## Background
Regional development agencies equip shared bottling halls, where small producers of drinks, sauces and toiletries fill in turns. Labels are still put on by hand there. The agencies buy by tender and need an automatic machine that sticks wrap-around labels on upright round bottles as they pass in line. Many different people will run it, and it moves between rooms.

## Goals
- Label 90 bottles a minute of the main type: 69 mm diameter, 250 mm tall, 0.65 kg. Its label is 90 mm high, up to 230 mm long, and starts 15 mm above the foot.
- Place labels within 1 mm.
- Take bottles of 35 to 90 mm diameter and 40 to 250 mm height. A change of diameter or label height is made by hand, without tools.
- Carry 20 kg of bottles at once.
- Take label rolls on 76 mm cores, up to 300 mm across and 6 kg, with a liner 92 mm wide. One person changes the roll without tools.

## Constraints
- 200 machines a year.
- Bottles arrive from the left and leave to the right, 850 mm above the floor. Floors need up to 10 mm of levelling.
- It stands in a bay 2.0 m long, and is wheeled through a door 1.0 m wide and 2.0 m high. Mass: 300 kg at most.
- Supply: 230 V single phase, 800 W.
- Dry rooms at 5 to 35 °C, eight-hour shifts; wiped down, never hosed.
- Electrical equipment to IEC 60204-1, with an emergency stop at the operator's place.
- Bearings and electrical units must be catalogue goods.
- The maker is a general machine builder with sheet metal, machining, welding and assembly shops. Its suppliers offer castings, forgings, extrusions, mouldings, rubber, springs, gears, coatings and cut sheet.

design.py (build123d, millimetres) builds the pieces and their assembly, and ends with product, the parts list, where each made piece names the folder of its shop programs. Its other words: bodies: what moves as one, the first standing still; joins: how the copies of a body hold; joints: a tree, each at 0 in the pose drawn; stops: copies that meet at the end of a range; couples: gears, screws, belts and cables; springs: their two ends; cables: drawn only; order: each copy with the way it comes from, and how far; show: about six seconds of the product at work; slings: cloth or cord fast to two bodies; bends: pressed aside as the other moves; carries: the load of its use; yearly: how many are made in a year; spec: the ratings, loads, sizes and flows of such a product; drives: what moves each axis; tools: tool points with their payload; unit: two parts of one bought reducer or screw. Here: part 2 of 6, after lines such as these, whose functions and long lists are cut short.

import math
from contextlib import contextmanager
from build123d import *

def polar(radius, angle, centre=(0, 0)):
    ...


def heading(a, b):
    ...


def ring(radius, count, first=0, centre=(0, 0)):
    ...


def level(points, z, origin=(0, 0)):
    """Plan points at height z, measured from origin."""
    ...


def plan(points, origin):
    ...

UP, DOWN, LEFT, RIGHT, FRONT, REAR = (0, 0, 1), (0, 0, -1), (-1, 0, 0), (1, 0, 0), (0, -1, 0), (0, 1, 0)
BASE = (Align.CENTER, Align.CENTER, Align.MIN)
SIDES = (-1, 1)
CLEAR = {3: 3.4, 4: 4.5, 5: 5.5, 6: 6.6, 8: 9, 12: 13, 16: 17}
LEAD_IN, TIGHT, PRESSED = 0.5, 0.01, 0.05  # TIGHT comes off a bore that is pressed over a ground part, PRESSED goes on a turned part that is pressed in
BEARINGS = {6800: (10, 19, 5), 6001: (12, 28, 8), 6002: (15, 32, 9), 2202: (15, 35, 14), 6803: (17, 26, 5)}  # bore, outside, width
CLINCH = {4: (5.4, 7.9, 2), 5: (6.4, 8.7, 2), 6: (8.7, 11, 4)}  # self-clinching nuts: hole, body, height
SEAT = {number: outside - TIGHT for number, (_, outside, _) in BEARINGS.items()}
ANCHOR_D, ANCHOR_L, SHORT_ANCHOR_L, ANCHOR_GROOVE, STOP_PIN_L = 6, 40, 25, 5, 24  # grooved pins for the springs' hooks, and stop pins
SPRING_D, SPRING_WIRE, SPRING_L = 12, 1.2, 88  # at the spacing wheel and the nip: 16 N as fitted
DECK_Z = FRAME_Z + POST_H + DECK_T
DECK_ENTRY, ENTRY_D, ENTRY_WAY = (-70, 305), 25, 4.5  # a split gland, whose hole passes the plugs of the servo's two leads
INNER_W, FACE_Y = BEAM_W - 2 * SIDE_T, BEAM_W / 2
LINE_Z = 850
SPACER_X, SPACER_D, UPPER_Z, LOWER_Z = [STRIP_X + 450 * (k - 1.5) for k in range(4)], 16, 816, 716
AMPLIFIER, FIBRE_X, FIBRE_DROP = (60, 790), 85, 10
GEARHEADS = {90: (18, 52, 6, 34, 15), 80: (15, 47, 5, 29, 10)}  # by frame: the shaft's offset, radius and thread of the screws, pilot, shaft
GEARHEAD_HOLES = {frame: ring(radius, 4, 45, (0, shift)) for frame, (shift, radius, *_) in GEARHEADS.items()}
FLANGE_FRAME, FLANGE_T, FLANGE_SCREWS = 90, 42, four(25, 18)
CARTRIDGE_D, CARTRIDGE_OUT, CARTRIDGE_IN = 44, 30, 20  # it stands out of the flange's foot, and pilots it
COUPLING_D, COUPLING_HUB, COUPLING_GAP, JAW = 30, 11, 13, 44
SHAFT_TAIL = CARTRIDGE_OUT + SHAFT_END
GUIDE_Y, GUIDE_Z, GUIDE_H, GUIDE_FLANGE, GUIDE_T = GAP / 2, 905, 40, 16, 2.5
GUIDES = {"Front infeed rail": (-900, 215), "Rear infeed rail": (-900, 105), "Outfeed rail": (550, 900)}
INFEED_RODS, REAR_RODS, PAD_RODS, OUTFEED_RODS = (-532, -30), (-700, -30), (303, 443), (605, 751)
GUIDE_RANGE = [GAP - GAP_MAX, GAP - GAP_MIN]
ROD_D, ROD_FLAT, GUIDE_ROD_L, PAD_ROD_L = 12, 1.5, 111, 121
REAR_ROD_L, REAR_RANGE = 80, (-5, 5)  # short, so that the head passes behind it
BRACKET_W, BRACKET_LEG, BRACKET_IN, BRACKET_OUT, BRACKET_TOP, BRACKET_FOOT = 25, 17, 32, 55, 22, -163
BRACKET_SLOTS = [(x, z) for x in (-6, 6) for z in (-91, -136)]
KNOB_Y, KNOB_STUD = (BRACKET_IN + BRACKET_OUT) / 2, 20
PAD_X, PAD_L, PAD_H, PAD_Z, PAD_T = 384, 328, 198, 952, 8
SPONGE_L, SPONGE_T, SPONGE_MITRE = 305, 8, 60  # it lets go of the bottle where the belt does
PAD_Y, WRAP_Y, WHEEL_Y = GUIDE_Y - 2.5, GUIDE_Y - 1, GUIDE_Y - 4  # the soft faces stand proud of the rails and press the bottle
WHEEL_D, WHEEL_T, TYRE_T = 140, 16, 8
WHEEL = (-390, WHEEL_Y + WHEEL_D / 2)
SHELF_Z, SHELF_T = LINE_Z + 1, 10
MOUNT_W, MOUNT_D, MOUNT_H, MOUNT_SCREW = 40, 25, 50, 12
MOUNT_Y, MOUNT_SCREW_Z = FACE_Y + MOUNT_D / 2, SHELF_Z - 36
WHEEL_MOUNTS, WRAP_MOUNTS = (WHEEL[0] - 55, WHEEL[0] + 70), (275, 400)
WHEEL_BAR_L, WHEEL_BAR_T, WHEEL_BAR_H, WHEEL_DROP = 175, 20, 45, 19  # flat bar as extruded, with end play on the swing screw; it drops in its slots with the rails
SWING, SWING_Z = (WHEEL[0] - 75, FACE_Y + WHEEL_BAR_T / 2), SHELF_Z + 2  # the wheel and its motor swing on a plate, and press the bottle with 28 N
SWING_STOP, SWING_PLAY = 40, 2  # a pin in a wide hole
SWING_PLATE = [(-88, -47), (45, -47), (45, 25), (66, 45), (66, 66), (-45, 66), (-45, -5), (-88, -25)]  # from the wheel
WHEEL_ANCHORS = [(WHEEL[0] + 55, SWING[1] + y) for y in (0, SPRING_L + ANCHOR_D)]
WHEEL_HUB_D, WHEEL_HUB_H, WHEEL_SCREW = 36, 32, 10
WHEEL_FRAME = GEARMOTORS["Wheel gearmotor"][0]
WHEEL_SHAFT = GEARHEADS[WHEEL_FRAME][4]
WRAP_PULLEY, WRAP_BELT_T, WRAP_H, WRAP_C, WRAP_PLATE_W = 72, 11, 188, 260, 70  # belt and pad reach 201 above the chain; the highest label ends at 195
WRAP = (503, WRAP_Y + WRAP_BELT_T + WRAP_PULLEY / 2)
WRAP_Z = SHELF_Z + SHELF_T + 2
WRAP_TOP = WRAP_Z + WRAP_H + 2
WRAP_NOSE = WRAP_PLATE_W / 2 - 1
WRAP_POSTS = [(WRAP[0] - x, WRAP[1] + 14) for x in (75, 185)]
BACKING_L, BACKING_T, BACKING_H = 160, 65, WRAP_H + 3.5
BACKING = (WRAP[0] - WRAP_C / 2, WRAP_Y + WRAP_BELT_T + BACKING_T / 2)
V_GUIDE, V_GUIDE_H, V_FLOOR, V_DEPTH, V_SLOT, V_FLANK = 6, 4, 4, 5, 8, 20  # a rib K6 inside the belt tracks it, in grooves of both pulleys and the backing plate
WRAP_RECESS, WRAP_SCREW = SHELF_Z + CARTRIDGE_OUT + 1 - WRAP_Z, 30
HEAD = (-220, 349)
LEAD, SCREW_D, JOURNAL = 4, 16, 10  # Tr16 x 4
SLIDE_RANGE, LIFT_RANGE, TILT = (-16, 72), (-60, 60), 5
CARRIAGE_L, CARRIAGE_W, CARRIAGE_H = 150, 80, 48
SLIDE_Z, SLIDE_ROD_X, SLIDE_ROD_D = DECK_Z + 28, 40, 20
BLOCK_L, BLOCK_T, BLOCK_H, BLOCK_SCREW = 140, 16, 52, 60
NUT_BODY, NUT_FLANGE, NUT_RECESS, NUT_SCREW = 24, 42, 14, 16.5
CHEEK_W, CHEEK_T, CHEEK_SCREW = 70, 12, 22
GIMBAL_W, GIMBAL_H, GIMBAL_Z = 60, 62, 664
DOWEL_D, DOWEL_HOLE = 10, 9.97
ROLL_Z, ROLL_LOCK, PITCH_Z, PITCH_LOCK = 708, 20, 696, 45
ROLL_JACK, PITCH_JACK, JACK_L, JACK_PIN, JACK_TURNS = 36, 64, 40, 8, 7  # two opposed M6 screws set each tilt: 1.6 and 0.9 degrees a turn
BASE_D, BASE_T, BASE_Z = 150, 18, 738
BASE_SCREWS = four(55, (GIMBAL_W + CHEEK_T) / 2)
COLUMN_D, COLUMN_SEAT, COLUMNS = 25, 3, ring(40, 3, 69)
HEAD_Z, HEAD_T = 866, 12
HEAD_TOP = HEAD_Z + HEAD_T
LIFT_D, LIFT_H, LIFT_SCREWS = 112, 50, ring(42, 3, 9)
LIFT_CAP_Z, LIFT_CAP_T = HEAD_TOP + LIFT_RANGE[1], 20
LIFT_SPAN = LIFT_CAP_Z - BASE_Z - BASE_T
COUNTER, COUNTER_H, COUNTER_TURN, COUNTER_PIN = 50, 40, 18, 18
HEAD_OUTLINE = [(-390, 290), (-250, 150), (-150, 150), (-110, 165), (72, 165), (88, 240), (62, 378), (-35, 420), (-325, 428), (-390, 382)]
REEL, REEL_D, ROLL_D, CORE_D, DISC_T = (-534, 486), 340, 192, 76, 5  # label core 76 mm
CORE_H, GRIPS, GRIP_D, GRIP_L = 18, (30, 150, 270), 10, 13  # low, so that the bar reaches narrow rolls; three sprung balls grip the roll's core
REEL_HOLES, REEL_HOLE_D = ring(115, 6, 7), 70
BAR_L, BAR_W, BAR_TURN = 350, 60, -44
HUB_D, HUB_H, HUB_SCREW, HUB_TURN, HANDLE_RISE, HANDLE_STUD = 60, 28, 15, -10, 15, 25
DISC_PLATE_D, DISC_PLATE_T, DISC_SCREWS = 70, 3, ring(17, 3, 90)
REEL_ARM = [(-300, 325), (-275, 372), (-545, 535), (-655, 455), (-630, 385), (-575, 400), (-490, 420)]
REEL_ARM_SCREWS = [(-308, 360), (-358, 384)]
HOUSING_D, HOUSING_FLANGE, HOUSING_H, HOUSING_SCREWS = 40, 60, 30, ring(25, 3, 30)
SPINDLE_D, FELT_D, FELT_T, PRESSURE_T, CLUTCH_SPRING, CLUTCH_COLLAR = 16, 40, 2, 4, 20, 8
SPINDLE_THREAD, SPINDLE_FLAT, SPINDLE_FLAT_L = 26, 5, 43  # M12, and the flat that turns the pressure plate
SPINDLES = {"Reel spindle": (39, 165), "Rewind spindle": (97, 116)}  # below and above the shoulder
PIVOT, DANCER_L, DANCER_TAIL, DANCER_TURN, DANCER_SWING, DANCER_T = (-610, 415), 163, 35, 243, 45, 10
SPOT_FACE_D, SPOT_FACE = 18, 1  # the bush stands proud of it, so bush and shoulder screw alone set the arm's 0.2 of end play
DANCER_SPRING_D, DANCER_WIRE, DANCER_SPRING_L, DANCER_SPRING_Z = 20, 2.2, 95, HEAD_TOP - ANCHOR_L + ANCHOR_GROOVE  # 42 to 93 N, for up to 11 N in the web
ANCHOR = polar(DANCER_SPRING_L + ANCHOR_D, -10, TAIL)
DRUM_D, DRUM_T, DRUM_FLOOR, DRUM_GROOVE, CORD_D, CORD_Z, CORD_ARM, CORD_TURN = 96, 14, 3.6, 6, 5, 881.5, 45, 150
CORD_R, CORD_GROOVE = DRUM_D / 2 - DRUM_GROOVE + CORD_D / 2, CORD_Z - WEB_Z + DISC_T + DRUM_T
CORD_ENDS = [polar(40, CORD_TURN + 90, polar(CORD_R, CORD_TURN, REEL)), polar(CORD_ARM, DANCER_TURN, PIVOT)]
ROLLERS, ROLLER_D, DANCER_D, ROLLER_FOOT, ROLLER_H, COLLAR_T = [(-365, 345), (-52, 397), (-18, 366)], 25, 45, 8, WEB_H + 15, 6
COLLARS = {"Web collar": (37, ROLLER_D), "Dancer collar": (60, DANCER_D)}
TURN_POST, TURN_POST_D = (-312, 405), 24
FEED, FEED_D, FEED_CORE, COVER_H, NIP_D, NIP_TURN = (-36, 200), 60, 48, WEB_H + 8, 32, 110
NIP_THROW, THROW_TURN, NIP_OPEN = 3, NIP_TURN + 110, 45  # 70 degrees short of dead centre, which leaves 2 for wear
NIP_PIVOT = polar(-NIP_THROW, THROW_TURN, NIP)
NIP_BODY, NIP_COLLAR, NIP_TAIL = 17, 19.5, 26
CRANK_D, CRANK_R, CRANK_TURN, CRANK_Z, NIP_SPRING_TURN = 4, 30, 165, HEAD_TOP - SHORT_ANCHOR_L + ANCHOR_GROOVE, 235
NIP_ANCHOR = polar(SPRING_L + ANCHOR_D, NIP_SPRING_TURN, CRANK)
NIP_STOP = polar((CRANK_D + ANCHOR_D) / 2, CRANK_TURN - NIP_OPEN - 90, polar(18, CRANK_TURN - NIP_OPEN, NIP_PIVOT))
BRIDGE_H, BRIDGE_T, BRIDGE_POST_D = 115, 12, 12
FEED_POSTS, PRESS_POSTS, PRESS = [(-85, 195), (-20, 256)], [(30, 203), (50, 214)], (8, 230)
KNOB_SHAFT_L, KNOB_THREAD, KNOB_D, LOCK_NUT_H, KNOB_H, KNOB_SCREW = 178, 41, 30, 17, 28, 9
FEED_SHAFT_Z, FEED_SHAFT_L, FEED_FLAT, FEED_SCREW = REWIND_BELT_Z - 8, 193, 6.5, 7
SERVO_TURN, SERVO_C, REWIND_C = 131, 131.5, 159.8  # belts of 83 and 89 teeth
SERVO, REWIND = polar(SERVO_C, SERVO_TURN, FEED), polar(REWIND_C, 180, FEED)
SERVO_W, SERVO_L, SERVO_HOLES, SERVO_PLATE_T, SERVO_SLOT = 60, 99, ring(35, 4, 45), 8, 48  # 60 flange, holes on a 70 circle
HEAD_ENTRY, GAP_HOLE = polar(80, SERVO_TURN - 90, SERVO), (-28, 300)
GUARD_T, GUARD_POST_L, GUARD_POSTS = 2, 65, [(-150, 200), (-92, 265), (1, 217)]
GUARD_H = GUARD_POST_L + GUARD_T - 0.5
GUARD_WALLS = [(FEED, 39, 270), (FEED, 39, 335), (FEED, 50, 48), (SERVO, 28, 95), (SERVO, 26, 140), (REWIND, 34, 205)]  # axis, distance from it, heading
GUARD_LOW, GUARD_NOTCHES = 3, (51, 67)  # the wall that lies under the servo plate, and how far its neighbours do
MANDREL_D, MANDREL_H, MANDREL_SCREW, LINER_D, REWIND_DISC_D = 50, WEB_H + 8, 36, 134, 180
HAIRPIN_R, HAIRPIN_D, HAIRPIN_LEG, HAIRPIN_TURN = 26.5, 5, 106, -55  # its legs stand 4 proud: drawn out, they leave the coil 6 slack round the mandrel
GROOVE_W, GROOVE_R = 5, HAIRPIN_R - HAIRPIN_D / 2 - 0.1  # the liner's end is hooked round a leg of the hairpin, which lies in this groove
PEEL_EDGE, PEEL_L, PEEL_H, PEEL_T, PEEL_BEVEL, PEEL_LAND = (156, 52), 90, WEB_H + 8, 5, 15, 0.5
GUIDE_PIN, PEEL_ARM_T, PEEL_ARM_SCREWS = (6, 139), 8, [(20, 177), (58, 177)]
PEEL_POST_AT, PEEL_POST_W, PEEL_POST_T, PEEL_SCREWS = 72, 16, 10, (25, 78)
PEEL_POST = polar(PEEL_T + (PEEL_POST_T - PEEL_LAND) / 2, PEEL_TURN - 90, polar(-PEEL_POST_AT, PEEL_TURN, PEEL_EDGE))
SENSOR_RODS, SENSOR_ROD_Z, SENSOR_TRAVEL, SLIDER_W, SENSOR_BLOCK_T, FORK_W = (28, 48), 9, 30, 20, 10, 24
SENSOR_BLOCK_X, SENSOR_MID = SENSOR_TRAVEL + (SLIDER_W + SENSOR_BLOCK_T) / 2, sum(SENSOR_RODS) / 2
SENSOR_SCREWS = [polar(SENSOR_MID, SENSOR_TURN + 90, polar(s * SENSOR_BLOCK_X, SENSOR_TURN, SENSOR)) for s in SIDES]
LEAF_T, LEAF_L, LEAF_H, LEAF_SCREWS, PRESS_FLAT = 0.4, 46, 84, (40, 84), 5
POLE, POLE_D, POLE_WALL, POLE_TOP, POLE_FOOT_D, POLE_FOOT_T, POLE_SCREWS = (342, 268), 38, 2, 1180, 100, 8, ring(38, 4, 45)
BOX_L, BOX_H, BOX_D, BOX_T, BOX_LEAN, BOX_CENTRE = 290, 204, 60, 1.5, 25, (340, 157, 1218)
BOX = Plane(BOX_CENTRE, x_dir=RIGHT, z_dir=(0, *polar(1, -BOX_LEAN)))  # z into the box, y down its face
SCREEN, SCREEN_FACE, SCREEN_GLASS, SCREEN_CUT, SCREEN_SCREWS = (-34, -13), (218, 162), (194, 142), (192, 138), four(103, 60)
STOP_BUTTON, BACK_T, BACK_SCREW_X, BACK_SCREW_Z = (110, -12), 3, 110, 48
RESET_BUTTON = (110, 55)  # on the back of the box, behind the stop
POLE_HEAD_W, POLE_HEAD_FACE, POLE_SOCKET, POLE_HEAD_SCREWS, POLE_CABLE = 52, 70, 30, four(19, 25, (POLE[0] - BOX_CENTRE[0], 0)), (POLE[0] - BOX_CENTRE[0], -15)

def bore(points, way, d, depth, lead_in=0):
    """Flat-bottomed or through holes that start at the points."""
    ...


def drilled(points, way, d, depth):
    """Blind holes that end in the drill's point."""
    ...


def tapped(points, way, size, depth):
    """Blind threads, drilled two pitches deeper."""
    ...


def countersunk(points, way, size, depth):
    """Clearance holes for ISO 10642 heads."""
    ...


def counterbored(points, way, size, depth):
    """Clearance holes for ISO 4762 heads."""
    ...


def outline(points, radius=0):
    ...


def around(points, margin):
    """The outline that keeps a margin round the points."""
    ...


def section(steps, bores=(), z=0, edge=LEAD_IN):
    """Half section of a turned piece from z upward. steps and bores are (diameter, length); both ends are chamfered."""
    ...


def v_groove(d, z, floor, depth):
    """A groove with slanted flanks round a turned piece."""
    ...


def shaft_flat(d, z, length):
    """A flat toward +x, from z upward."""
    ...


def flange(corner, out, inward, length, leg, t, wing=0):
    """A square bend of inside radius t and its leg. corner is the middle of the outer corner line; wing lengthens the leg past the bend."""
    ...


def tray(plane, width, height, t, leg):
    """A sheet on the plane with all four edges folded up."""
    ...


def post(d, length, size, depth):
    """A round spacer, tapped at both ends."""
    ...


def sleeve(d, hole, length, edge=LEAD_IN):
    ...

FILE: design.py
# ---------------------------------------------------------------- Guide rails and pad

def make_rail_bracket():
    """Origin on the beam's face at the height of the rod."""
    step, under = LINE_Z - 2 - GUIDE_Z, LINE_Z - 4 - GUIDE_Z
    inside = [(-BRACKET_IN, step), (-BRACKET_LEG, under - 12)]
    with BuildPart() as part:
        with BuildSketch(Plane.YZ) as side:
            Polygon((0, BRACKET_FOOT), (0, step), inside[0], (-BRACKET_IN, BRACKET_TOP), (-BRACKET_OUT, BRACKET_TOP), (-BRACKET_OUT, under), inside[1], (-BRACKET_LEG, BRACKET_FOOT), align=None)
            fillet([side.vertices().sort_by_distance(p)[0] for p in inside], 4.5)
        extrude(amount=BRACKET_W / 2, both=True)
        with BuildSketch(Plane.XZ):
            with Locations(*BRACKET_SLOTS):
                SlotOverall(28, CLEAR[5], rotation=90)
        extrude(amount=BRACKET_LEG, mode=Mode.SUBTRACT)
        bore([(0, -BRACKET_OUT, 0)], REAR, ROD_D + 0.2, BRACKET_OUT - BRACKET_IN)
        bore([(0, -KNOB_Y, BRACKET_TOP)], DOWN, 6, BRACKET_TOP)
    return part.part


def setting_rod(length, start, travel=GUIDE_RANGE, size=0):
    """The knob bears on the flat, whose ends limit the travel; start is the rod's distance from the rail's face."""
    at = FACE_Y + KNOB_Y - GUIDE_Y - start
    with BuildPart() as part:
        revolve(section([(ROD_D, length)]), Axis.Z)
        with Locations((ROD_D / 2, 0, at + travel[0] - 3)):
            Box(2 * ROD_FLAT, ROD_D, travel[1] - travel[0] + 6, align=BASE, mode=Mode.SUBTRACT)
        if size:
            tapped([(0, 0, 0)], UP, size, 11)
    return part.part


def make_guide_rod():
    return setting_rod(GUIDE_ROD_L, GUIDE_T)


def make_rear_rod():
    return setting_rod(REAR_ROD_L, GUIDE_T, REAR_RANGE)


def make_pad_rod():
    return setting_rod(PAD_ROD_L, PAD_Y + SPONGE_T + PAD_T - GUIDE_Y, size=5)


def guide_rail(name):
    """A channel whose back faces the bottles; origin at the middle of that face."""
    start, end = GUIDES[name]
    inward = REAR if name == "Rear infeed rail" else FRONT
    with BuildPart() as part:
        with Locations(Plane((0, 0, 0), x_dir=RIGHT, z_dir=inward)):
            Box(end - start, GUIDE_H - 4 * GUIDE_T, GUIDE_T, align=BASE)
        for s in SIDES:
            flange((0, 0, s * GUIDE_H / 2), (0, 0, s), inward, end - start, GUIDE_FLANGE, GUIDE_T)
        if inward == REAR:
            with BuildSketch(Plane.XZ):
                with Locations((WHEEL[0] - (start + end) / 2, 0)):
                    SlotOverall(150, WHEEL_T + 4)
            extrude(amount=-GUIDE_T, mode=Mode.SUBTRACT)
            bore([(FIBRE_X - (start + end) / 2, 0, -FIBRE_DROP)], REAR, 4, GUIDE_T)
    return part.part


def make_front_infeed_rail():
    return guide_rail("Front infeed rail")


def make_rear_infeed_rail():
    return guide_rail("Rear infeed rail")


def make_outfeed_rail():
    return guide_rail("Outfeed rail")


def make_counter_plate():
    with BuildPart() as part:
        with BuildSketch(Plane.XZ):
            Rectangle(PAD_L, PAD_H)
            with Locations(*[(s * x, 28) for s in SIDES for x in (110, 150)]):
                Circle(CLEAR[5] / 2, mode=Mode.SUBTRACT)
            with Locations(*[(sum(PAD_RODS) / 2 - PAD_X + s * 38, GUIDE_Z - PAD_Z) for s in SIDES]):
                SlotOverall(26, 6.6, mode=Mode.SUBTRACT)
        extrude(amount=PAD_T)
        countersunk([(x - PAD_X, 0, GUIDE_Z - PAD_Z) for x in PAD_RODS], FRONT, 5, PAD_T)
    return part.part


def make_sponge_pad():
    slant, start, end = SPONGE_T * math.tan(math.radians(SPONGE_MITRE)), -PAD_L / 2, SPONGE_L - PAD_L / 2
    with BuildPart() as part:
        extrude(outline([(start, -SPONGE_T), (end, -SPONGE_T), (end - slant, 0), (start + slant, 0)]), PAD_H / 2, both=True)
    return part.part


# ---------------------------------------------------------------- Spindles, spacing wheel and wrap station

def make_mount_block():
    with BuildPart() as part:
        with Locations((0, 0, -MOUNT_H)):
            Box(MOUNT_W, MOUNT_D, MOUNT_H, align=BASE)
        tapped([(s * MOUNT_SCREW, 0, 0) for s in SIDES], DOWN, 6, 12)
        bore([(s * MOUNT_SCREW, MOUNT_D / 2, MOUNT_SCREW_Z - SHELF_Z) for s in SIDES], FRONT, CLEAR[6], MOUNT_D)
    return part.part


def mount_screws(mounts):
    return [(x + s * MOUNT_SCREW, MOUNT_Y) for x in mounts for s in SIDES]


def spindle_holes(centre, thickness, origin):
    """The way for a spindle through a plate, and the threads for its housing."""
    bore(level([centre], 0, origin), UP, 22, thickness)
    bore(level([(centre[0] + x, centre[1] + y) for x, y in HOUSING_SCREWS], 0, origin), UP, 5, thickness)


def make_spindle_housing():
    with BuildPart() as part:
        revolve(section([(HOUSING_D, HOUSING_H - 8), (HOUSING_FLANGE, 8)], [(20, 2.8), (SEAT[6001], HOUSING_H - 2.8)], z=-HOUSING_H), Axis.Z)
        bore(level(HOUSING_SCREWS, 0), DOWN, CLEAR[5], 8)
    return part.part


def make_bearing_spacer():
    return sleeve(27.8, 24, HOUSING_H - 3 - 2 * BEARINGS[6001][2], 0.3)


def make_reel_spindle():
    below, above = SPINDLES["Reel spindle"]
    with BuildPart() as part:
        revolve(section([(12, below), (SPINDLE_D, above)], z=-below), Axis.Z)
    return part.part


def make_rewind_spindle():
    below, above = SPINDLES["Rewind spindle"]
    with BuildPart() as part:
        revolve(section([(12, below), (SPINDLE_D, above)], z=-below), Axis.Z)
        shaft_flat(12, -below, SPINDLE_FLAT_L)
    return part.part


def make_felt_disc():
    return sleeve(FELT_D, 12.5, FELT_T, 0)


def make_pressure_plate():
    with BuildPart() as part:
        with BuildSketch() as hole:
            Circle(12.4 / 2)
            with Locations((SPINDLE_FLAT + 0.2, 0)):
                Rectangle(2, 12, align=(Align.MIN, Align.CENTER), mode=Mode.SUBTRACT)
        Cylinder(FELT_D / 2, PRESSURE_T, align=BASE)
        extrude(hole.sketch, PRESSURE_T, mode=Mode.SUBTRACT)
    return part.part


def make_clutch_collar():
    with BuildPart() as part:
        revolve(section([(FELT_D, CLUTCH_COLLAR - 0.5)], [(12, CLUTCH_COLLAR - 0.5)]), Axis.Z)
        bore([(FELT_D / 2, 0, CLUTCH_COLLAR / 2)], LEFT, 4, FELT_D / 2)
    return part.part


def make_clutch_spring():
    return sleeve(18, 14, CLUTCH_SPRING, 0)


def make_tension_spring():
    return sleeve(SPRING_D, SPRING_D - 2 * SPRING_WIRE, SPRING_L, 0)


def make_wheel_bracket():
    """Origin on the top, on the swing plate's pivot."""
    with BuildPart() as part:
        with Locations((-15, 0, 0)):
            Box(WHEEL_BAR_L, WHEEL_BAR_T, WHEEL_BAR_H, align=(Align.MIN, Align.CENTER, Align.MAX))
        with BuildSketch(Plane.XZ):
            with Locations(*[(x - SWING[0], MOUNT_SCREW_Z + WHEEL_DROP / 2 - SHELF_Z) for x in WHEEL_MOUNTS]):
                SlotCenterToCenter(WHEEL_DROP, CLEAR[6], rotation=90)
        extrude(amount=WHEEL_BAR_T, both=True, mode=Mode.SUBTRACT)
        bore([(0, 0, 0)], DOWN, 12, WHEEL_BAR_H, LEAD_IN)
        drilled([(SWING_STOP, 0, 0)], DOWN, ANCHOR_D + 2 * SWING_PLAY, 14)
        drilled(level(WHEEL_ANCHORS[:1], 0, SWING), DOWN, ANCHOR_D, 15)
    return part.part


def make_wheel_plate():
    _, _, screw, pilot, _ = GEARHEADS[WHEEL_FRAME]
    with BuildPart() as part:
        extrude(outline(SWING_PLATE, 5), SHELF_T)
        bore([(0, 0, 0)], UP, pilot + 0.3, SHELF_T)
        bore(level(GEARHEAD_HOLES[WHEEL_FRAME], 0), UP, screw, SHELF_T)
        bore(level([SWING], 0, WHEEL), UP, 8, SHELF_T)
        bore(level([(SWING[0] + SWING_STOP, SWING[1] - SWING_PLAY), WHEEL_ANCHORS[1]], SHELF_T, WHEEL), DOWN, ANCHOR_D, SHELF_T, LEAD_IN)
    return part.part


def make_spacing_wheel():
    with BuildPart() as part:
        revolve(section([(WHEEL_HUB_D, WHEEL_HUB_H), (WHEEL_D - 2 * TYRE_T, WHEEL_T)], z=-WHEEL_HUB_H), Axis.Z)
        drilled([(0, 0, -WHEEL_HUB_H)], UP, WHEEL_SHAFT, 24)
        bore([(0, 0, -WHEEL_HUB_H)], UP, WHEEL_SHAFT, 1, LEAD_IN)
        bore([(WHEEL_HUB_D / 2, 0, WHEEL_SCREW - WHEEL_HUB_H)], LEFT, 6, WHEEL_HUB_D / 2)
    return part.part


def make_wheel_tyre():
    return sleeve(WHEEL_D, WHEEL_D - 2 * TYRE_T, WHEEL_T, 0)


def wrap_plate(bottom):
    """Origin on the drive pulley's axis."""
    with BuildPart() as part:
        with BuildSketch():
            with Locations((-WRAP_C / 2, 0)):
                SlotCenterToCenter(WRAP_C, WRAP_PLATE_W)
            if bottom:
                with Locations((WRAP_PLATE_W / 2, 0)):
                    RectangleRounded(2 * WRAP_PLATE_W, WRAP_PLATE_W, 6, align=(Align.MAX, Align.CENTER))
            with Locations((-WRAP_C - WRAP_NOSE, 0)):
                Rectangle(4, WRAP_PLATE_W, align=(Align.MAX, Align.CENTER), mode=Mode.SUBTRACT)
            with Locations((-WRAP_C, 0)):
                SlotOverall(32, 12.2, mode=Mode.SUBTRACT)
        extrude(amount=SHELF_T)
        bore([(-WRAP_C - WRAP_NOSE, 0, SHELF_T / 2)], RIGHT, CLEAR[5], WRAP_NOSE - 10)
        if bottom:
            bore([(0, 0, 0)], UP, CARTRIDGE_D + 0.3, SHELF_T)
            bore(level(FLANGE_SCREWS, 0), UP, 6, SHELF_T)
            countersunk(level(mount_screws(WRAP_MOUNTS), SHELF_T, WRAP), DOWN, 6, SHELF_T)
            countersunk(level(WRAP_POSTS, 0, WRAP), UP, 6, SHELF_T)
        else:
            bore([(0, 0, 0)], UP, SEAT[6001], 8, LEAD_IN)
            bore([(0, 0, 0)], UP, 20, SHELF_T)
            countersunk(level(WRAP_POSTS, SHELF_T, WRAP), DOWN, 6, SHELF_T)
    return part.part


def make_wrap_bottom_plate():
    return wrap_plate(True)


def make_wrap_top_plate():
    return wrap_plate(False)


def make_wrap_post():
    return post(SPACER_D, WRAP_H + 4, 6, 12)


def make_backing_plate():
    """It lies on both posts, which take the bottles' thrust."""
    with BuildPart() as part:
        Box(BACKING_L, BACKING_T, BACKING_H, align=BASE)
        with Locations((0, -BACKING_T / 2, BACKING_H / 2)):
            Box(BACKING_L, 2 * V_DEPTH, V_SLOT, mode=Mode.SUBTRACT)
        bore(level(WRAP_POSTS, 0, BACKING), UP, SPACER_D + 0.5, BACKING_H)
    return part.part


def make_wrap_shaft():
    """Origin on the collar, where the pulley sits."""
    journal, body = BEARINGS[2202][0], WRAP_TOP - WRAP_Z - WRAP_RECESS
    with BuildPart() as part:
        revolve(section([(journal, SHAFT_TAIL), (20, 1), (17, body), (12, 9)], z=-SHAFT_TAIL - 1), Axis.Z)
        shaft_flat(journal, -SHAFT_TAIL - 1, COUPLING_HUB)
        shaft_flat(17, WRAP_SCREW - WRAP_RECESS - 6, 12)
    return part.part


def make_wrap_drive_pulley():
    with BuildPart() as part:
        revolve(section([(WRAP_PULLEY, WRAP_H)], [(CARTRIDGE_D + 4, WRAP_RECESS), (17, WRAP_H - WRAP_RECESS)]), Axis.Z)
        v_groove(WRAP_PULLEY, WRAP_H / 2, V_FLOOR, V_DEPTH)
        bore([(WRAP_PULLEY / 2, 0, WRAP_SCREW)], LEFT, 6, WRAP_PULLEY / 2)
        bore([(WRAP_PULLEY / 2, 0, WRAP_SCREW)], LEFT, 8, 14)
    return part.part


def roller(d, length, bearing):
    """A tube with a bearing seat in each end."""
    _, outside, width = BEARINGS[bearing]
    with BuildPart() as part:
        revolve(section([(d, length)], [(SEAT[bearing], width), (outside - 3, length - 2 * width), (SEAT[bearing], width)]), Axis.Z)
    return part.part


def make_wrap_idler_pulley():
    with BuildPart() as part:
        add(roller(WRAP_PULLEY, WRAP_H, 6001))
        v_groove(WRAP_PULLEY, WRAP_H / 2, V_FLOOR, V_DEPTH)
    return part.part


def make_wrap_idler_axle():
    length = WRAP_TOP + SHELF_T - SHELF_Z
    with BuildPart() as part:
        revolve(section([(12, length)]), Axis.Z)
        bore([(-6, 0, z) for z in (SHELF_T / 2, length - SHELF_T / 2)], RIGHT, 5, 12)
    return part.part


# ---------------------------------------------------------------- Head stand

def nut_seat(face, way, depth, across):
    """Bore, recess and threads for a flanged lead screw nut."""
    bore([face], way, NUT_BODY, depth)
    bore([face], way, NUT_FLANGE + 1, NUT_RECESS)
    tapped([Vector(face) + Vector(way) * NUT_RECESS + Vector(across) * s * NUT_SCREW for s in SIDES], way, 4, 10)


def make_slide_block():
    z = SLIDE_Z - DECK_Z
    with BuildPart() as part:
        Box(BLOCK_L, BLOCK_T, BLOCK_H, align=BASE)
        bore([(s * SLIDE_ROD_X, BLOCK_T / 2, z) for s in SIDES], FRONT, SLIDE_ROD_D, BLOCK_T, LEAD_IN)
        bore([(0, BLOCK_T / 2, z)], FRONT, 12, BLOCK_T, LEAD_IN)
        bore([(s * BLOCK_SCREW, 0, 0) for s in SIDES], UP, CLEAR[8], BLOCK_H)
        bore([(s * SLIDE_ROD_X, 0, BLOCK_H) for s in SIDES], DOWN, 6, BLOCK_H - z)
    return part.part


def make_slide_carriage():
    with BuildPart() as part:
        Box(CARRIAGE_L, CARRIAGE_W, CARRIAGE_H)
        bore([(s * SLIDE_ROD_X, CARRIAGE_W / 2, 0) for s in SIDES], FRONT, SLIDE_ROD_D + 3, CARRIAGE_W, LEAD_IN)
        nut_seat((0, CARRIAGE_W / 2, 0), FRONT, CARRIAGE_W, RIGHT)
        for s in SIDES:
            tapped([(s * CARRIAGE_L / 2, k * CHEEK_SCREW, 0) for k in SIDES], (-s, 0, 0), 8, 15)
    return part.part


def lock_slot(radius, across):
    """A slot that lets an M8 screw or a pin at this radius swing through the tilt range."""
    SlotCenterToCenter(2 * radius * math.sin(math.radians(TILT)) - 0.5, 8.6, rotation=across, mode=Mode.SUBTRACT)


def make_lower_cheek():
    with BuildPart() as part:
        with BuildSketch(Plane.YZ):
            with Locations((0, 18)):
                RectangleRounded(CHEEK_W, ROLL_Z - SLIDE_Z + 34, 6, align=(Align.CENTER, Align.MAX))
            for radius in (ROLL_LOCK, ROLL_JACK):
                with Locations((0, -radius)):
                    lock_slot(radius, 0)
        extrude(amount=CHEEK_T / 2, both=True)
        bore([(-CHEEK_T / 2, 0, 0)], RIGHT, DOWEL_D + 0.03, CHEEK_T)
        bore([(-CHEEK_T / 2, s * CHEEK_SCREW, SLIDE_Z - ROLL_Z) for s in SIDES], RIGHT, CLEAR[8], CHEEK_T)
        bore([(0, -CHEEK_W / 2, -ROLL_JACK)], REAR, 6, CHEEK_W)
    return part.part


def make_upper_cheek():
    top = BASE_Z - PITCH_Z
    with BuildPart() as part:
        with BuildSketch(Plane.XZ):
            with Locations((0, top)):
                RectangleRounded(130, top + 22, 3, align=(Align.CENTER, Align.MAX))
            with Locations((PITCH_LOCK, 0)):
                lock_slot(PITCH_LOCK, 90)
        extrude(amount=CHEEK_T / 2, both=True)
        bore([(0, -CHEEK_T / 2, 0)], REAR, DOWEL_D + 0.03, CHEEK_T)
        tapped([(x, 0, top) for x, y in BASE_SCREWS if y > 0], DOWN, 6, 12)
    return part.part


def make_gimbal_block():
    with BuildPart() as part:
        Box(CARRIAGE_L, GIMBAL_W, GIMBAL_H, align=BASE)
        for s in SIDES:
            drilled([(s * CARRIAGE_L / 2, 0, ROLL_Z - GIMBAL_Z)], (-s, 0, 0), DOWEL_HOLE, 14)
            tapped([(s * CARRIAGE_L / 2, 0, ROLL_Z - ROLL_LOCK - GIMBAL_Z)], (-s, 0, 0), 8, 15)
            drilled([(0, s * GIMBAL_W / 2, PITCH_Z - GIMBAL_Z)], (0, -s, 0), DOWEL_HOLE, 14)
            tapped([(PITCH_LOCK, s * GIMBAL_W / 2, PITCH_Z - GIMBAL_Z)], (0, -s, 0), 8, 15)
        drilled([(CARRIAGE_L / 2, 0, ROLL_Z - ROLL_JACK - GIMBAL_Z)], LEFT, JACK_PIN - DOWEL_D + DOWEL_HOLE, 14)
    return part.part


def make_column_base():
    with BuildPart() as part:
        Cylinder(BASE_D / 2, BASE_T, align=BASE)
        bore([(0, 0, BASE_T)], DOWN, 12, BASE_T, LEAD_IN)
        bore(level(COLUMNS, BASE_T), DOWN, COLUMN_D, COLUMN_SEAT, LEAD_IN)
        counterbored(level(COLUMNS, 0), UP, 8, BASE_T)
        counterbored(level(BASE_SCREWS, BASE_T), DOWN, 6, BASE_T)
        bore([(s * PITCH_JACK, 0, 0) for s in SIDES], UP, 6, BASE_T)
    return part.part


def make_column():
    return post(COLUMN_D, LIFT_SPAN + 2 * COLUMN_SEAT, 8, 17)


def make_lift_carriage():
    with BuildPart() as part:
        revolve(section([(LIFT_D, LIFT_H)]), Axis.Z)
        bore(level(COLUMNS, 0), UP, COLUMN_D + 3, LIFT_H, LEAD_IN)
        nut_seat((0, 0, 0), UP, LIFT_H, RIGHT)
        tapped(level(LIFT_SCREWS, LIFT_H), DOWN, 6, 15)
    return part.part


def make_column_cap():
    with BuildPart() as part:
        Cylinder(LIFT_D / 2, LIFT_CAP_T, align=BASE)
        bore([(0, 0, 0)], UP, 12, LIFT_CAP_T, LEAD_IN)
        bore(level(COLUMNS, 0), UP, COLUMN_D, COLUMN_SEAT, LEAD_IN)
        counterbored(level(COLUMNS, LIFT_CAP_T), DOWN, 8, LIFT_CAP_T)
        drilled(level([polar(COUNTER_PIN, COUNTER_TURN)], LIFT_CAP_T), DOWN, 6.2, 8)
    return part.part


# ---------------------------------------------------------------- Label head

def make_head_plate():
    with BuildPart() as part:
        extrude(outline(plan(HEAD_OUTLINE, HEAD), 20), HEAD_T)
        with BuildSketch():
            with Locations(Location((*plan([SERVO], HEAD)[0], 0), SERVO_TURN)):
                RectangleRounded(SERVO_W + 10, SERVO_W + 4, 6)
        extrude(amount=HEAD_T, mode=Mode.SUBTRACT)
        bore(level(COLUMNS, 0), UP, COLUMN_D + 1, HEAD_T)
        bore([(0, 0, 0)], UP, 22, HEAD_T)
        countersunk(level(LIFT_SCREWS, HEAD_T), DOWN, 6, HEAD_T)
        countersunk(level(ROLLERS + [TURN_POST] + FEED_POSTS + PRESS_POSTS, 0, HEAD), UP, 6, HEAD_T)
        bore(level([FEED], HEAD_T, HEAD), DOWN, SEAT[6002], 9, LEAD_IN)
        bore(level([FEED], 0, HEAD), UP, 24, HEAD_T)
        bore(level([NIP_PIVOT], HEAD_T, HEAD), DOWN, 12, HEAD_T, LEAD_IN)
        bore(level([NIP_ANCHOR, NIP_STOP], 0, HEAD), UP, ANCHOR_D, HEAD_T, LEAD_IN)
        bore(level([PRESS], HEAD_T, HEAD), DOWN, JOURNAL, HEAD_T, LEAD_IN)
        spindle_holes(REWIND, HEAD_T, HEAD)
        bore(level(REEL_ARM_SCREWS, 0, HEAD), UP, 8, HEAD_T)
        bore(level(PEEL_ARM_SCREWS + [polar(s * SERVO_SLOT, SERVO_TURN + 90, SERVO) for s in SIDES], 0, HEAD), UP, 6, HEAD_T)
        bore(level(SENSOR_SCREWS + GUARD_POSTS, 0, HEAD), UP, 5, HEAD_T)
        bore(level([GAP_HOLE], 0, HEAD), UP, 16, HEAD_T)  # M16 x 1.5 for the gland
        bore(level([HEAD_ENTRY], 0, HEAD), UP, ENTRY_D, HEAD_T)  # M25 x 1.5
    return part.part


def guard_corners(inset):
    """Where each wall of the belt guard meets the next, measured from the feed roller."""
    walls = [(polar(distance - inset, turn, centre), turn) for centre, distance, turn in GUARD_WALLS]
    return plan([polar(math.dist(p, q) * math.cos(math.radians(heading(p, q) - b)) / math.sin(math.radians(b - a)), a + 90, p) for (p, a), (q, b) in zip(walls, walls[1:] + walls[:1])], FEED)


def make_belt_guard():
    """A tray that closes round the belts up to the head plate; the rewind's clutch nut is set from below, through its floor."""
    corners = guard_corners(2 * GUARD_T)
    with BuildPart() as part:
        extrude(outline(corners), GUARD_T)
        for k, (_, _, turn) in enumerate(GUARD_WALLS):
            a, b = corners[k - 1], corners[k]
            flange((*polar(2 * GUARD_T, turn, ((a[0] + b[0]) / 2, (a[1] + b[1]) / 2)), 0), (*polar(1, turn), 0), UP, math.dist(a, b) - 1, GUARD_H - SERVO_PLATE_T * (k == GUARD_LOW), GUARD_T)
        for s, corner, length in zip(SIDES, corners[GUARD_LOW - 1:], GUARD_NOTCHES):
            with Locations(Location((*corner, GUARD_H), GUARD_WALLS[GUARD_LOW + s][2])):
                Box(6 * GUARD_T, 2 * length, 2 * SERVO_PLATE_T, mode=Mode.SUBTRACT)
        bore(level([REWIND], 0, FEED), UP, 26, GUARD_T)
        bore(level(GUARD_POSTS, 0, FEED), UP, CLEAR[5], GUARD_T)
    return part.part


def make_reel_arm():
    with BuildPart() as part:
        extrude(outline(plan(REEL_ARM, REEL), 16), HEAD_T)
        with BuildSketch():
            SlotArc(CenterArc(plan([PIVOT], REEL)[0], DANCER_TAIL, DANCER_TURN - 180 + 0.5, DANCER_SWING - 1), ANCHOR_D + 0.6)
        extrude(amount=HEAD_T, mode=Mode.SUBTRACT)
        spindle_holes(REEL, HEAD_T, REEL)
        bore(level(REEL_ARM_SCREWS, 0, REEL), UP, CLEAR[8], HEAD_T)
        bore(level([PIVOT], 0, REEL), UP, 8, HEAD_T)
        bore(level([ANCHOR, CORD_ENDS[0]], HEAD_T, REEL), DOWN, ANCHOR_D, HEAD_T, LEAD_IN)
    return part.part


def make_dancer_arm():
    with BuildPart() as part:
        with BuildSketch():
            with Locations(((DANCER_L - DANCER_TAIL) / 2, 0)):
                RectangleRounded(DANCER_L + DANCER_TAIL + 28, 25, 2)
        extrude(amount=DANCER_T)
        bore([(0, 0, 0)], UP, 12, DANCER_T, LEAD_IN)
        bore([(0, 0, DANCER_T)], DOWN, SPOT_FACE_D, SPOT_FACE)
        bore([(-DANCER_TAIL, 0, 0), (CORD_ARM, 0, 0)], UP, ANCHOR_D, DANCER_T, LEAD_IN)
        countersunk([(DANCER_L, 0, 0)], UP, 6, DANCER_T)
    return part.part


def make_dancer_spring():
    return sleeve(DANCER_SPRING_D, DANCER_SPRING_D - 2 * DANCER_WIRE, DANCER_SPRING_L, 0)


def make_roller_axle():
    with BuildPart() as part:
        revolve(section([(13, ROLLER_FOOT), (JOURNAL, ROLLER_H + 0.2)]), Axis.Z)
        tapped([(0, 0, 0)], UP, 6, 12)
        tapped([(0, 0, ROLLER_FOOT + ROLLER_H + 0.2)], DOWN, 5, 11)
    return part.part


def make_roller_cap():
    with BuildPart() as part:
        revolve(section([(13, 1), (20, 3)], [(CLEAR[5], 4)], edge=0.3), Axis.Z)
    return part.part


def make_guide_roller():
    return roller(ROLLER_D, ROLLER_H, 6800)


def make_dancer_roller():
    return roller(DANCER_D, ROLLER_H, 6800)


def collar(d, shaft):
    """It slides to the web's edge, and an M3 set screw holds it there."""
    with BuildPart() as part:
        revolve(section([(d, COLLAR_T)], [(shaft + 0.2, COLLAR_T)]), Axis.Z)
        bore([(0, d / 2, COLLAR_T / 2)], FRONT, 3, d / 2)
    return part.part


def make_web_collar():
    return collar(*COLLARS["Web collar"])


def make_dancer_collar():
    return collar(*COLLARS["Dancer collar"])


def make_pin_collar():
    return collar(18, JOURNAL)


def make_turn_post():
    with BuildPart() as part:
        revolve(section([(TURN_POST_D, BRIDGE_H)]), Axis.Z)
        tapped([(0, 0, 0)], UP, 6, 12)
    return part.part


def make_bridge_post():
    return post(BRIDGE_POST_D, BRIDGE_H, 6, 12)


def disc(shape, thickness, hole=SPINDLE_D + 0.5):
    """A flat piece on a spindle, with the three holes that screw it to its hub."""
    with BuildPart() as part:
        extrude(shape, thickness)
        bore([(0, 0, 0)], UP, hole, thickness)
        bore(level(DISC_SCREWS, 0), UP, CLEAR[4], thickness)
    return part.part


def make_reel_disc():
    with BuildSketch() as shape:
        Circle(REEL_D / 2)
        with Locations(*REEL_HOLES):
            Circle(REEL_HOLE_D / 2, mode=Mode.SUBTRACT)
    return disc(shape.sketch, DISC_T)


def make_rewind_disc():
    with BuildSketch() as shape:
        Circle(REWIND_DISC_D / 2)
        with Locations(*ring(HAIRPIN_R, 2)):
            Circle((HAIRPIN_D + 0.5) / 2, mode=Mode.SUBTRACT)
    return disc(shape.sketch, DISC_T)


def make_reel_bar():
    return disc(SlotOverall(BAR_L, BAR_W), DISC_T)


def make_disc_plate():
    return disc(Circle(DISC_PLATE_D / 2), DISC_PLATE_T)

def make_brake_drum():
    with BuildPart() as part:
        revolve(section([(DRUM_D, DRUM_T)], [(SPINDLE_D + 0.5, DRUM_T)]), Axis.Z)
        v_groove(DRUM_D, CORD_GROOVE, DRUM_FLOOR, DRUM_GROOVE)
        bore(level(DISC_SCREWS, 0), UP, CLEAR[4], DRUM_T)
    return part.part


def core(d, height, depth):
    """A drum on a spindle, with threads for its disc below."""
    with BuildPart() as part:
        revolve(section([(d, height)], [(SPINDLE_D, height)]), Axis.Z)
        tapped(level(DISC_SCREWS, 0), UP, 4, depth)
    return part.part


def make_reel_core():
    r = (CORE_D - 0.5) / 2
    with BuildPart() as part:
        add(core(2 * r, CORE_H, 12.5))
        bore([(r, 0, CORE_H / 2)], LEFT, 6, r)
        bore([(r, 0, CORE_H / 2)], LEFT, 8, r - 22)
        for turn in GRIPS:
            drilled([(*polar(r, turn), CORE_H / 2)], (*polar(-1, turn), 0), GRIP_D, GRIP_L + 2)
    return part.part


def make_rewind_mandrel():
    with BuildPart() as part:
        add(core(MANDREL_D, MANDREL_H, 10))
        bore([(0, -MANDREL_D / 2, MANDREL_SCREW)], REAR, 6, MANDREL_D / 2)
        with PolarLocations(GROOVE_R, 2):
            Box(GROOVE_W, GROOVE_W, MANDREL_H, align=(Align.MIN, Align.CENTER, Align.MIN), mode=Mode.SUBTRACT)
    return part.part


def make_hairpin():
    with BuildPart() as part:
        with BuildLine(Plane.XZ) as path:
            Line((-HAIRPIN_R, 0), (-HAIRPIN_R, HAIRPIN_LEG))
            ThreePointArc((-HAIRPIN_R, HAIRPIN_LEG), (0, HAIRPIN_LEG + HAIRPIN_R), (HAIRPIN_R, HAIRPIN_LEG))
            Line((HAIRPIN_R, HAIRPIN_LEG), (HAIRPIN_R, 0))
        with BuildSketch():
            with Locations((-HAIRPIN_R, 0)):
                Circle(HAIRPIN_D / 2)
        sweep(path=path.line)
    return part.part


def handle_axis(turn):
    """Where the clamp handle's axis meets the spindle, from the hub's foot, and its way outward."""
    across, up = polar(1, HANDLE_RISE)
    return Vector(*polar(SPINDLE_D / 2, turn), HUB_SCREW), Vector(*polar(across, turn), up)


def make_clamp_hub():
    with BuildPart() as part:
        revolve(section([(HUB_D, 16), (HUB_D - 6, HUB_H - 16)], [(SPINDLE_D + 0.1, HUB_H)]), Axis.Z)
        tapped(level(DISC_SCREWS, 0), UP, 4, 10)
        start, way = handle_axis(HUB_TURN - BAR_TURN)
        bore([start - way * 3], way, 6, HUB_D / 2)
    return part.part


def make_servo_plate():
    with BuildPart() as part:
        with BuildSketch():
            RectangleRounded(SERVO_W + 10, 2 * SERVO_SLOT + 20, 6)
            with Locations((0, SERVO_SLOT), (0, -SERVO_SLOT)):
                SlotOverall(16, CLEAR[6], mode=Mode.SUBTRACT)
        extrude(amount=SERVO_PLATE_T)
        bore([(0, 0, SERVO_PLATE_T)], DOWN, 50, SERVO_PLATE_T, LEAD_IN)
        bore(level(SERVO_HOLES, 0), UP, 5, SERVO_PLATE_T)
    return part.part


def make_feed_roller():
    with BuildPart() as part:
        revolve(section([(19, 2), (FEED_CORE, BRIDGE_H - 4.2), (19, 2)], [(15, BRIDGE_H - 0.2)], edge=0.3), Axis.Z)
        bore([(FEED_CORE / 2, 0, FEED_SCREW)], LEFT, 5, FEED_CORE / 2)
    return part.part


def make_feed_shaft():
    """One flat for the set screws of both pulleys, and one for the roller's."""
    with BuildPart() as part:
        revolve(section([(15, FEED_SHAFT_L)]), Axis.Z)
        for z, length in ((FEED_SHAFT_Z, 46), (HEAD_TOP + FEED_SCREW - 6, 12)):
            shaft_flat(15, z - FEED_SHAFT_Z, length)
    return part.part


def make_feed_roller_cover():
    return sleeve(FEED_D, FEED_CORE + 0.1, COVER_H)


def make_nip_roller():
    return roller(NIP_D, BRIDGE_H - 8, 6803)


def nip_body():
    with BuildPart() as part:
        revolve(section([(NIP_COLLAR, 2), (NIP_BODY, BRIDGE_H - 6.2)], edge=0.3), Axis.Z)
    return part.part


def make_nip_shaft():
    """An eccentric in one piece; origin on the journals' axis, level with the head plate."""
    with BuildPart() as part:
        with Locations((NIP_THROW, 0, 2)):
            add(nip_body())
        revolve(section([(JOURNAL, NIP_TAIL + KNOB_SHAFT_L - HEAD_T)], z=-NIP_TAIL), Axis.Z)
        way = Vector(*polar(1, CRANK_TURN - THROW_TURN))
        bore([way * JOURNAL / 2 + Vector(UP) * (CRANK_Z - HEAD_TOP)], -way, CRANK_D, JOURNAL)
    return part.part


def make_press_shaft():
    with BuildPart() as part:
        revolve(section([(JOURNAL - 0.05, HEAD_T - 0.5), (14, BRIDGE_H - 0.5), (JOURNAL, KNOB_SHAFT_L - BRIDGE_H - HEAD_T)], z=1 - HEAD_T), Axis.Z)
        with Locations((PRESS_FLAT + 2, 0, sum(LEAF_SCREWS) / 2)):
            Box(4, 14, LEAF_H + 4, mode=Mode.SUBTRACT)
        bore([(PRESS_FLAT, 0, z) for z in LEAF_SCREWS], LEFT, 3, 14)
    return part.part


def make_press_leaf():
    with BuildPart() as part:
        with BuildSketch(Plane.YZ):
            with Locations((5 - LEAF_L / 2, sum(LEAF_SCREWS) / 2)):
                RectangleRounded(LEAF_L, LEAF_H, 2)
            with Locations(*[(0, z) for z in LEAF_SCREWS]):
                Circle(CLEAR[3] / 2, mode=Mode.SUBTRACT)
        extrude(amount=LEAF_T)
    return part.part


def make_knurled_lock_nut():
    with BuildPart() as part:
        revolve(section([(26, 3), (KNOB_D, LOCK_NUT_H - 3)], [(JOURNAL, LOCK_NUT_H)]), Axis.Z)
    return part.part


def make_setting_knob():
    with BuildPart() as part:
        revolve(section([(18, KNOB_H - 11), (KNOB_D, 11)]), Axis.Z)
        tapped([(0, 0, 0)], UP, JOURNAL, 21)
        bore([(0, 9, KNOB_SCREW)], FRONT, 4, 9)
    return part.part


def make_feed_bridge():
    corners = [FEED_POSTS[0], polar(14, 270, FEED), polar(14, 0, FEED), FEED_POSTS[1], polar(8, NIP_TURN, NIP_PIVOT)]
    with BuildPart() as part:
        extrude(around(plan(corners, FEED), 11), BRIDGE_T)
        bore([(0, 0, 0)], UP, SEAT[6002], 9, LEAD_IN)
        bore([(0, 0, 0)], UP, 24, BRIDGE_T)
        bore(level([NIP_PIVOT], 0, FEED), UP, 12, BRIDGE_T, LEAD_IN)
        countersunk(level(FEED_POSTS, BRIDGE_T, FEED), DOWN, 6, BRIDGE_T)
    return part.part


def make_press_bridge():
    with BuildPart() as part:
        extrude(around(plan([PRESS, *PRESS_POSTS, polar(24, 5, PRESS)], PRESS), 12), BRIDGE_T)
        bore([(0, 0, 0)], UP, JOURNAL + 0.2, BRIDGE_T)
        countersunk(level(PRESS_POSTS, BRIDGE_T, PRESS), DOWN, 6, BRIDGE_T)
    return part.part


def make_peel_arm():
    with BuildPart() as part:
        extrude(around(plan([GUIDE_PIN, PEEL_POST, *PEEL_ARM_SCREWS[::-1]], PEEL_POST), 12), PEEL_ARM_T)
        with BuildSketch():
            with Locations(*plan(PEEL_ARM_SCREWS, PEEL_POST)):
                SlotOverall(16, CLEAR[6], mode=Mode.ADD)
        extrude(amount=PEEL_ARM_T, mode=Mode.SUBTRACT)
        countersunk([(0, 0, 0)], UP, 5, PEEL_ARM_T)
        countersunk(level([GUIDE_PIN], 0, PEEL_POST), UP, 6, PEEL_ARM_T)
    return part.part


def make_peel_post():
    with BuildPart() as part:
        Box(PEEL_POST_W, PEEL_POST_T, PEEL_H, align=BASE)
        tapped([(0, 0, 0)], UP, 5, 11)
        bore([(0, -PEEL_POST_T / 2, z) for z in PEEL_SCREWS], REAR, CLEAR[4], PEEL_POST_T)
    return part.part


def make_peel_plate():
    """Origin on the peel edge; the labels arrive along the face at z = 0."""
    slope = (PEEL_T - PEEL_LAND) / math.tan(math.radians(PEEL_BEVEL))
    with BuildPart() as part:
        extrude(Plane.XZ * outline([(-PEEL_L, 0), (0, 0), (0, PEEL_LAND), (-slope, PEEL_T), (-PEEL_L, PEEL_T)]), PEEL_H, dir=REAR)
        bore([(-PEEL_POST_AT, z - 2, 0) for z in PEEL_SCREWS], UP, 4, PEEL_T)
    return part.part


def make_sensor_block():
    with BuildPart() as part:
        Box(SENSOR_BLOCK_T, 34, 16, align=BASE)
        bore([(SENSOR_BLOCK_T / 2, y - SENSOR_MID, SENSOR_ROD_Z) for y in SENSOR_RODS], LEFT, 6.03, SENSOR_BLOCK_T)
        bore([(0, SENSOR_RODS[1] - SENSOR_MID, 16)], DOWN, 4, 16 - SENSOR_ROD_Z)
        bore([(0, 0, 0)], UP, CLEAR[5], 16)
    return part.part


def make_sensor_slider():
    with BuildPart() as part:
        with Locations((0, FORK_W / 2, 2)):
            Box(SLIDER_W, SENSOR_RODS[1] + 7 - FORK_W / 2, 20, align=(Align.CENTER, Align.MIN, Align.MIN))
        bore([(-SLIDER_W / 2, y, SENSOR_ROD_Z) for y in SENSOR_RODS], RIGHT, 6.2, SLIDER_W)
        bore([(0, SENSOR_RODS[1], 22)], DOWN, 5, 22 - SENSOR_ROD_Z)
        tapped([(s * 4, FORK_W / 2, 8) for s in SIDES], REAR, 3, 7.5)
    return part.part


# ---------------------------------------------------------------- Screen and pole

def make_pole():
    return sleeve(POLE_D, POLE_D - 2 * POLE_WALL, POLE_TOP - DECK_Z - POLE_FOOT_T, 0)


def make_pole_foot():
    with BuildPart() as part:
        Cylinder(POLE_FOOT_D / 2, POLE_FOOT_T, align=BASE)
        bore([(0, 0, 0)], UP, 30, POLE_FOOT_T)
        bore(level(POLE_SCREWS, 0), UP, CLEAR[8], POLE_FOOT_T)
    return part.part


def make_pole_head():
    """Origin on the pole's top; it carries the box on its slanted face and the light on its top."""
    def on_face(x, y):
        return BOX.from_local_coords((x, y, BOX_D)) - Vector(*POLE, POLE_TOP)

    high, low, back = on_face(0, -POLE_HEAD_FACE / 2), on_face(0, POLE_HEAD_FACE / 2), POLE_HEAD_W / 2
    with BuildPart() as part:
        extrude(Plane.YZ * outline([(low.Y, -POLE_SOCKET), (back, -POLE_SOCKET), (back, high.Z), (high.Y, high.Z), (low.Y, low.Z)]), POLE_HEAD_W / 2, both=True)
        bore([(0, 0, -POLE_SOCKET)], UP, POLE_D + 0.4, POLE_SOCKET, LEAD_IN)
        bore([(0, 0, 0)], UP, 24, 26)
        bore([(0, 0, high.Z)], DOWN, 16, high.Z)
        drilled([on_face(*POLE_CABLE)], BOX.z_dir, 18, 54)
        tapped([on_face(x, y) for x, y in POLE_HEAD_SCREWS], BOX.z_dir, 5, 12)
        bore([(0, back, z) for z in (-8, -22)], FRONT, 6, 10)
    return part.part


def make_screen_box():
    with BuildPart() as part:
        tray(Plane.XY, BOX_L, BOX_H, BOX_T, BOX_D)
        with Locations(SCREEN):
            Box(*SCREEN_CUT, 2 * BOX_T, mode=Mode.SUBTRACT)
        bore([(SCREEN[0] + x, SCREEN[1] + y, 0) for x, y in SCREEN_SCREWS], UP, CLEAR[4], BOX_T)
        bore(level([STOP_BUTTON], 0), UP, 22.3, BOX_T)
        for s in SIDES:
            bore([(k * BACK_SCREW_X, s * BOX_H / 2, BACK_SCREW_Z) for k in SIDES], (0, -s, 0), CLEAR[4], BOX_T)
    return part.part


def make_box_back():
    height, width = BOX_H - 2 * BOX_T, BOX_L - 2 * BOX_T - 1
    with BuildPart() as part:
        with Locations((0, 0, -BACK_T)):
            Box(width, height - 4 * BACK_T, BACK_T, align=BASE)
        for s in SIDES:
            flange((0, s * height / 2, 0), (0, s, 0), DOWN, width, 20, BACK_T)
            bore([(k * BACK_SCREW_X, s * height / 2, BACK_SCREW_Z - BOX_D) for k in SIDES], (0, -s, 0), CLINCH[4][0], BACK_T)
        bore(level(POLE_HEAD_SCREWS, 0), DOWN, CLEAR[5], BACK_T)
        bore(level([POLE_CABLE], 0), DOWN, 18.5, BACK_T)
        bore(level([RESET_BUTTON], 0), DOWN, 22.3, BACK_T)
    return part.part


# ---------------------------------------------------------------- Standard parts

SCREWS = {"Cap screw": "ISO4762", "Button screw": "ISO7380", "Countersunk screw": "ISO10642", "Set screw": "ISO4026"}
NUTS = {4: (7, 3.2), 5: (8, 4.7), 12: (18, 10.8), 16: (24, 14.8)}  # across flats, height


def hexagon(across_flats, z, height, mode=Mode.ADD):
    with BuildSketch(Plane.XY.offset(z)) as shape:
        RegularPolygon(across_flats / 2, 6, major_radius=False)
    extrude(shape.sketch, height, mode=mode)


def rod(d, z, length):
    with Locations((0, 0, z)):
        Cylinder(d / 2, length, align=BASE)


def make_screw(kind, size, length):
    head = {3: 5.5, 4: 7, 5: 8.5, 6: 10, 8: 13}[size]
    button = {3: 5.7, 4: 7.6, 5: 9.5, 6: 10.5, 8: 14}[size]
    key = {3: 2.5, 4: 3, 5: 4, 6: 5, 8: 6}[size] if kind == "Cap screw" else {3: 2, 4: 2.5, 5: 3, 6: 4, 8: 5}[size] if kind != "Set screw" else size / 2
    top = {"Cap screw": size, "Button screw": 0.55 * size}.get(kind, 0)
    crown = {"Cap screw": [(size / 2, 0), (head / 2, 0), (head / 2, top)], "Button screw": [(size / 2, 0), (button / 2, 0), (button / 2, 0.1 * size), (0.72 * size, 0.38 * size), (0.42 * size, top)],
             "Countersunk screw": [(size / 2, -0.62 * size), (1.12 * size, 0)], "Set screw": [(size / 2, 0)]}[kind]
    with BuildPart() as part:
        revolve(Plane.XZ * outline([(0, -length), (size / 2, -length), *crown, (0, top)]), Axis.Z)
        hexagon(key, top, -0.4 * size, Mode.SUBTRACT)
    return part.part


def make_nut(size, height=0):
    with BuildPart() as part:
        hexagon(NUTS[size][0], 0, height or NUTS[size][1])
        bore([(0, 0, 0)], UP, size, 20)
    return part.part


def make_lock_nut():
    with BuildPart() as part:
        hexagon(18, 0, 10.8)
        rod(16.9, 10.8, 3.6)
        bore([(0, 0, 0)], UP, 12, 20)
    return part.part


def make_clinch_nut(size):
    """Of the hardened grade, for stainless sheet."""
    hole, body, height = CLINCH[size]
    with BuildPart() as part:
        revolve(section([(hole, 0.9), (body, height)], [(size, height + 0.9)], z=-0.9, edge=0), Axis.Z)
    return part.part


def make_guard_post():
    with BuildPart() as part:
        hexagon(8, -GUARD_POST_L, GUARD_POST_L)
        rod(5, 0, 8)
        bore([(0, 0, -GUARD_POST_L)], UP, 5, 10)
    return part.part


def make_pin(d, length, z=0):
    with BuildPart() as part:
        revolve(section([(d, length)], z=z, edge=min(d / 10, 0.6)), Axis.Z)
    return part.part


def make_bearing_ring(number, outer):
    inside, outside, width = BEARINGS[number]
    split = inside + 0.32 * (outside - inside)
    return sleeve(outside, split + 0.4, width, 0.3) if outer else sleeve(split, inside, width, 0.3)
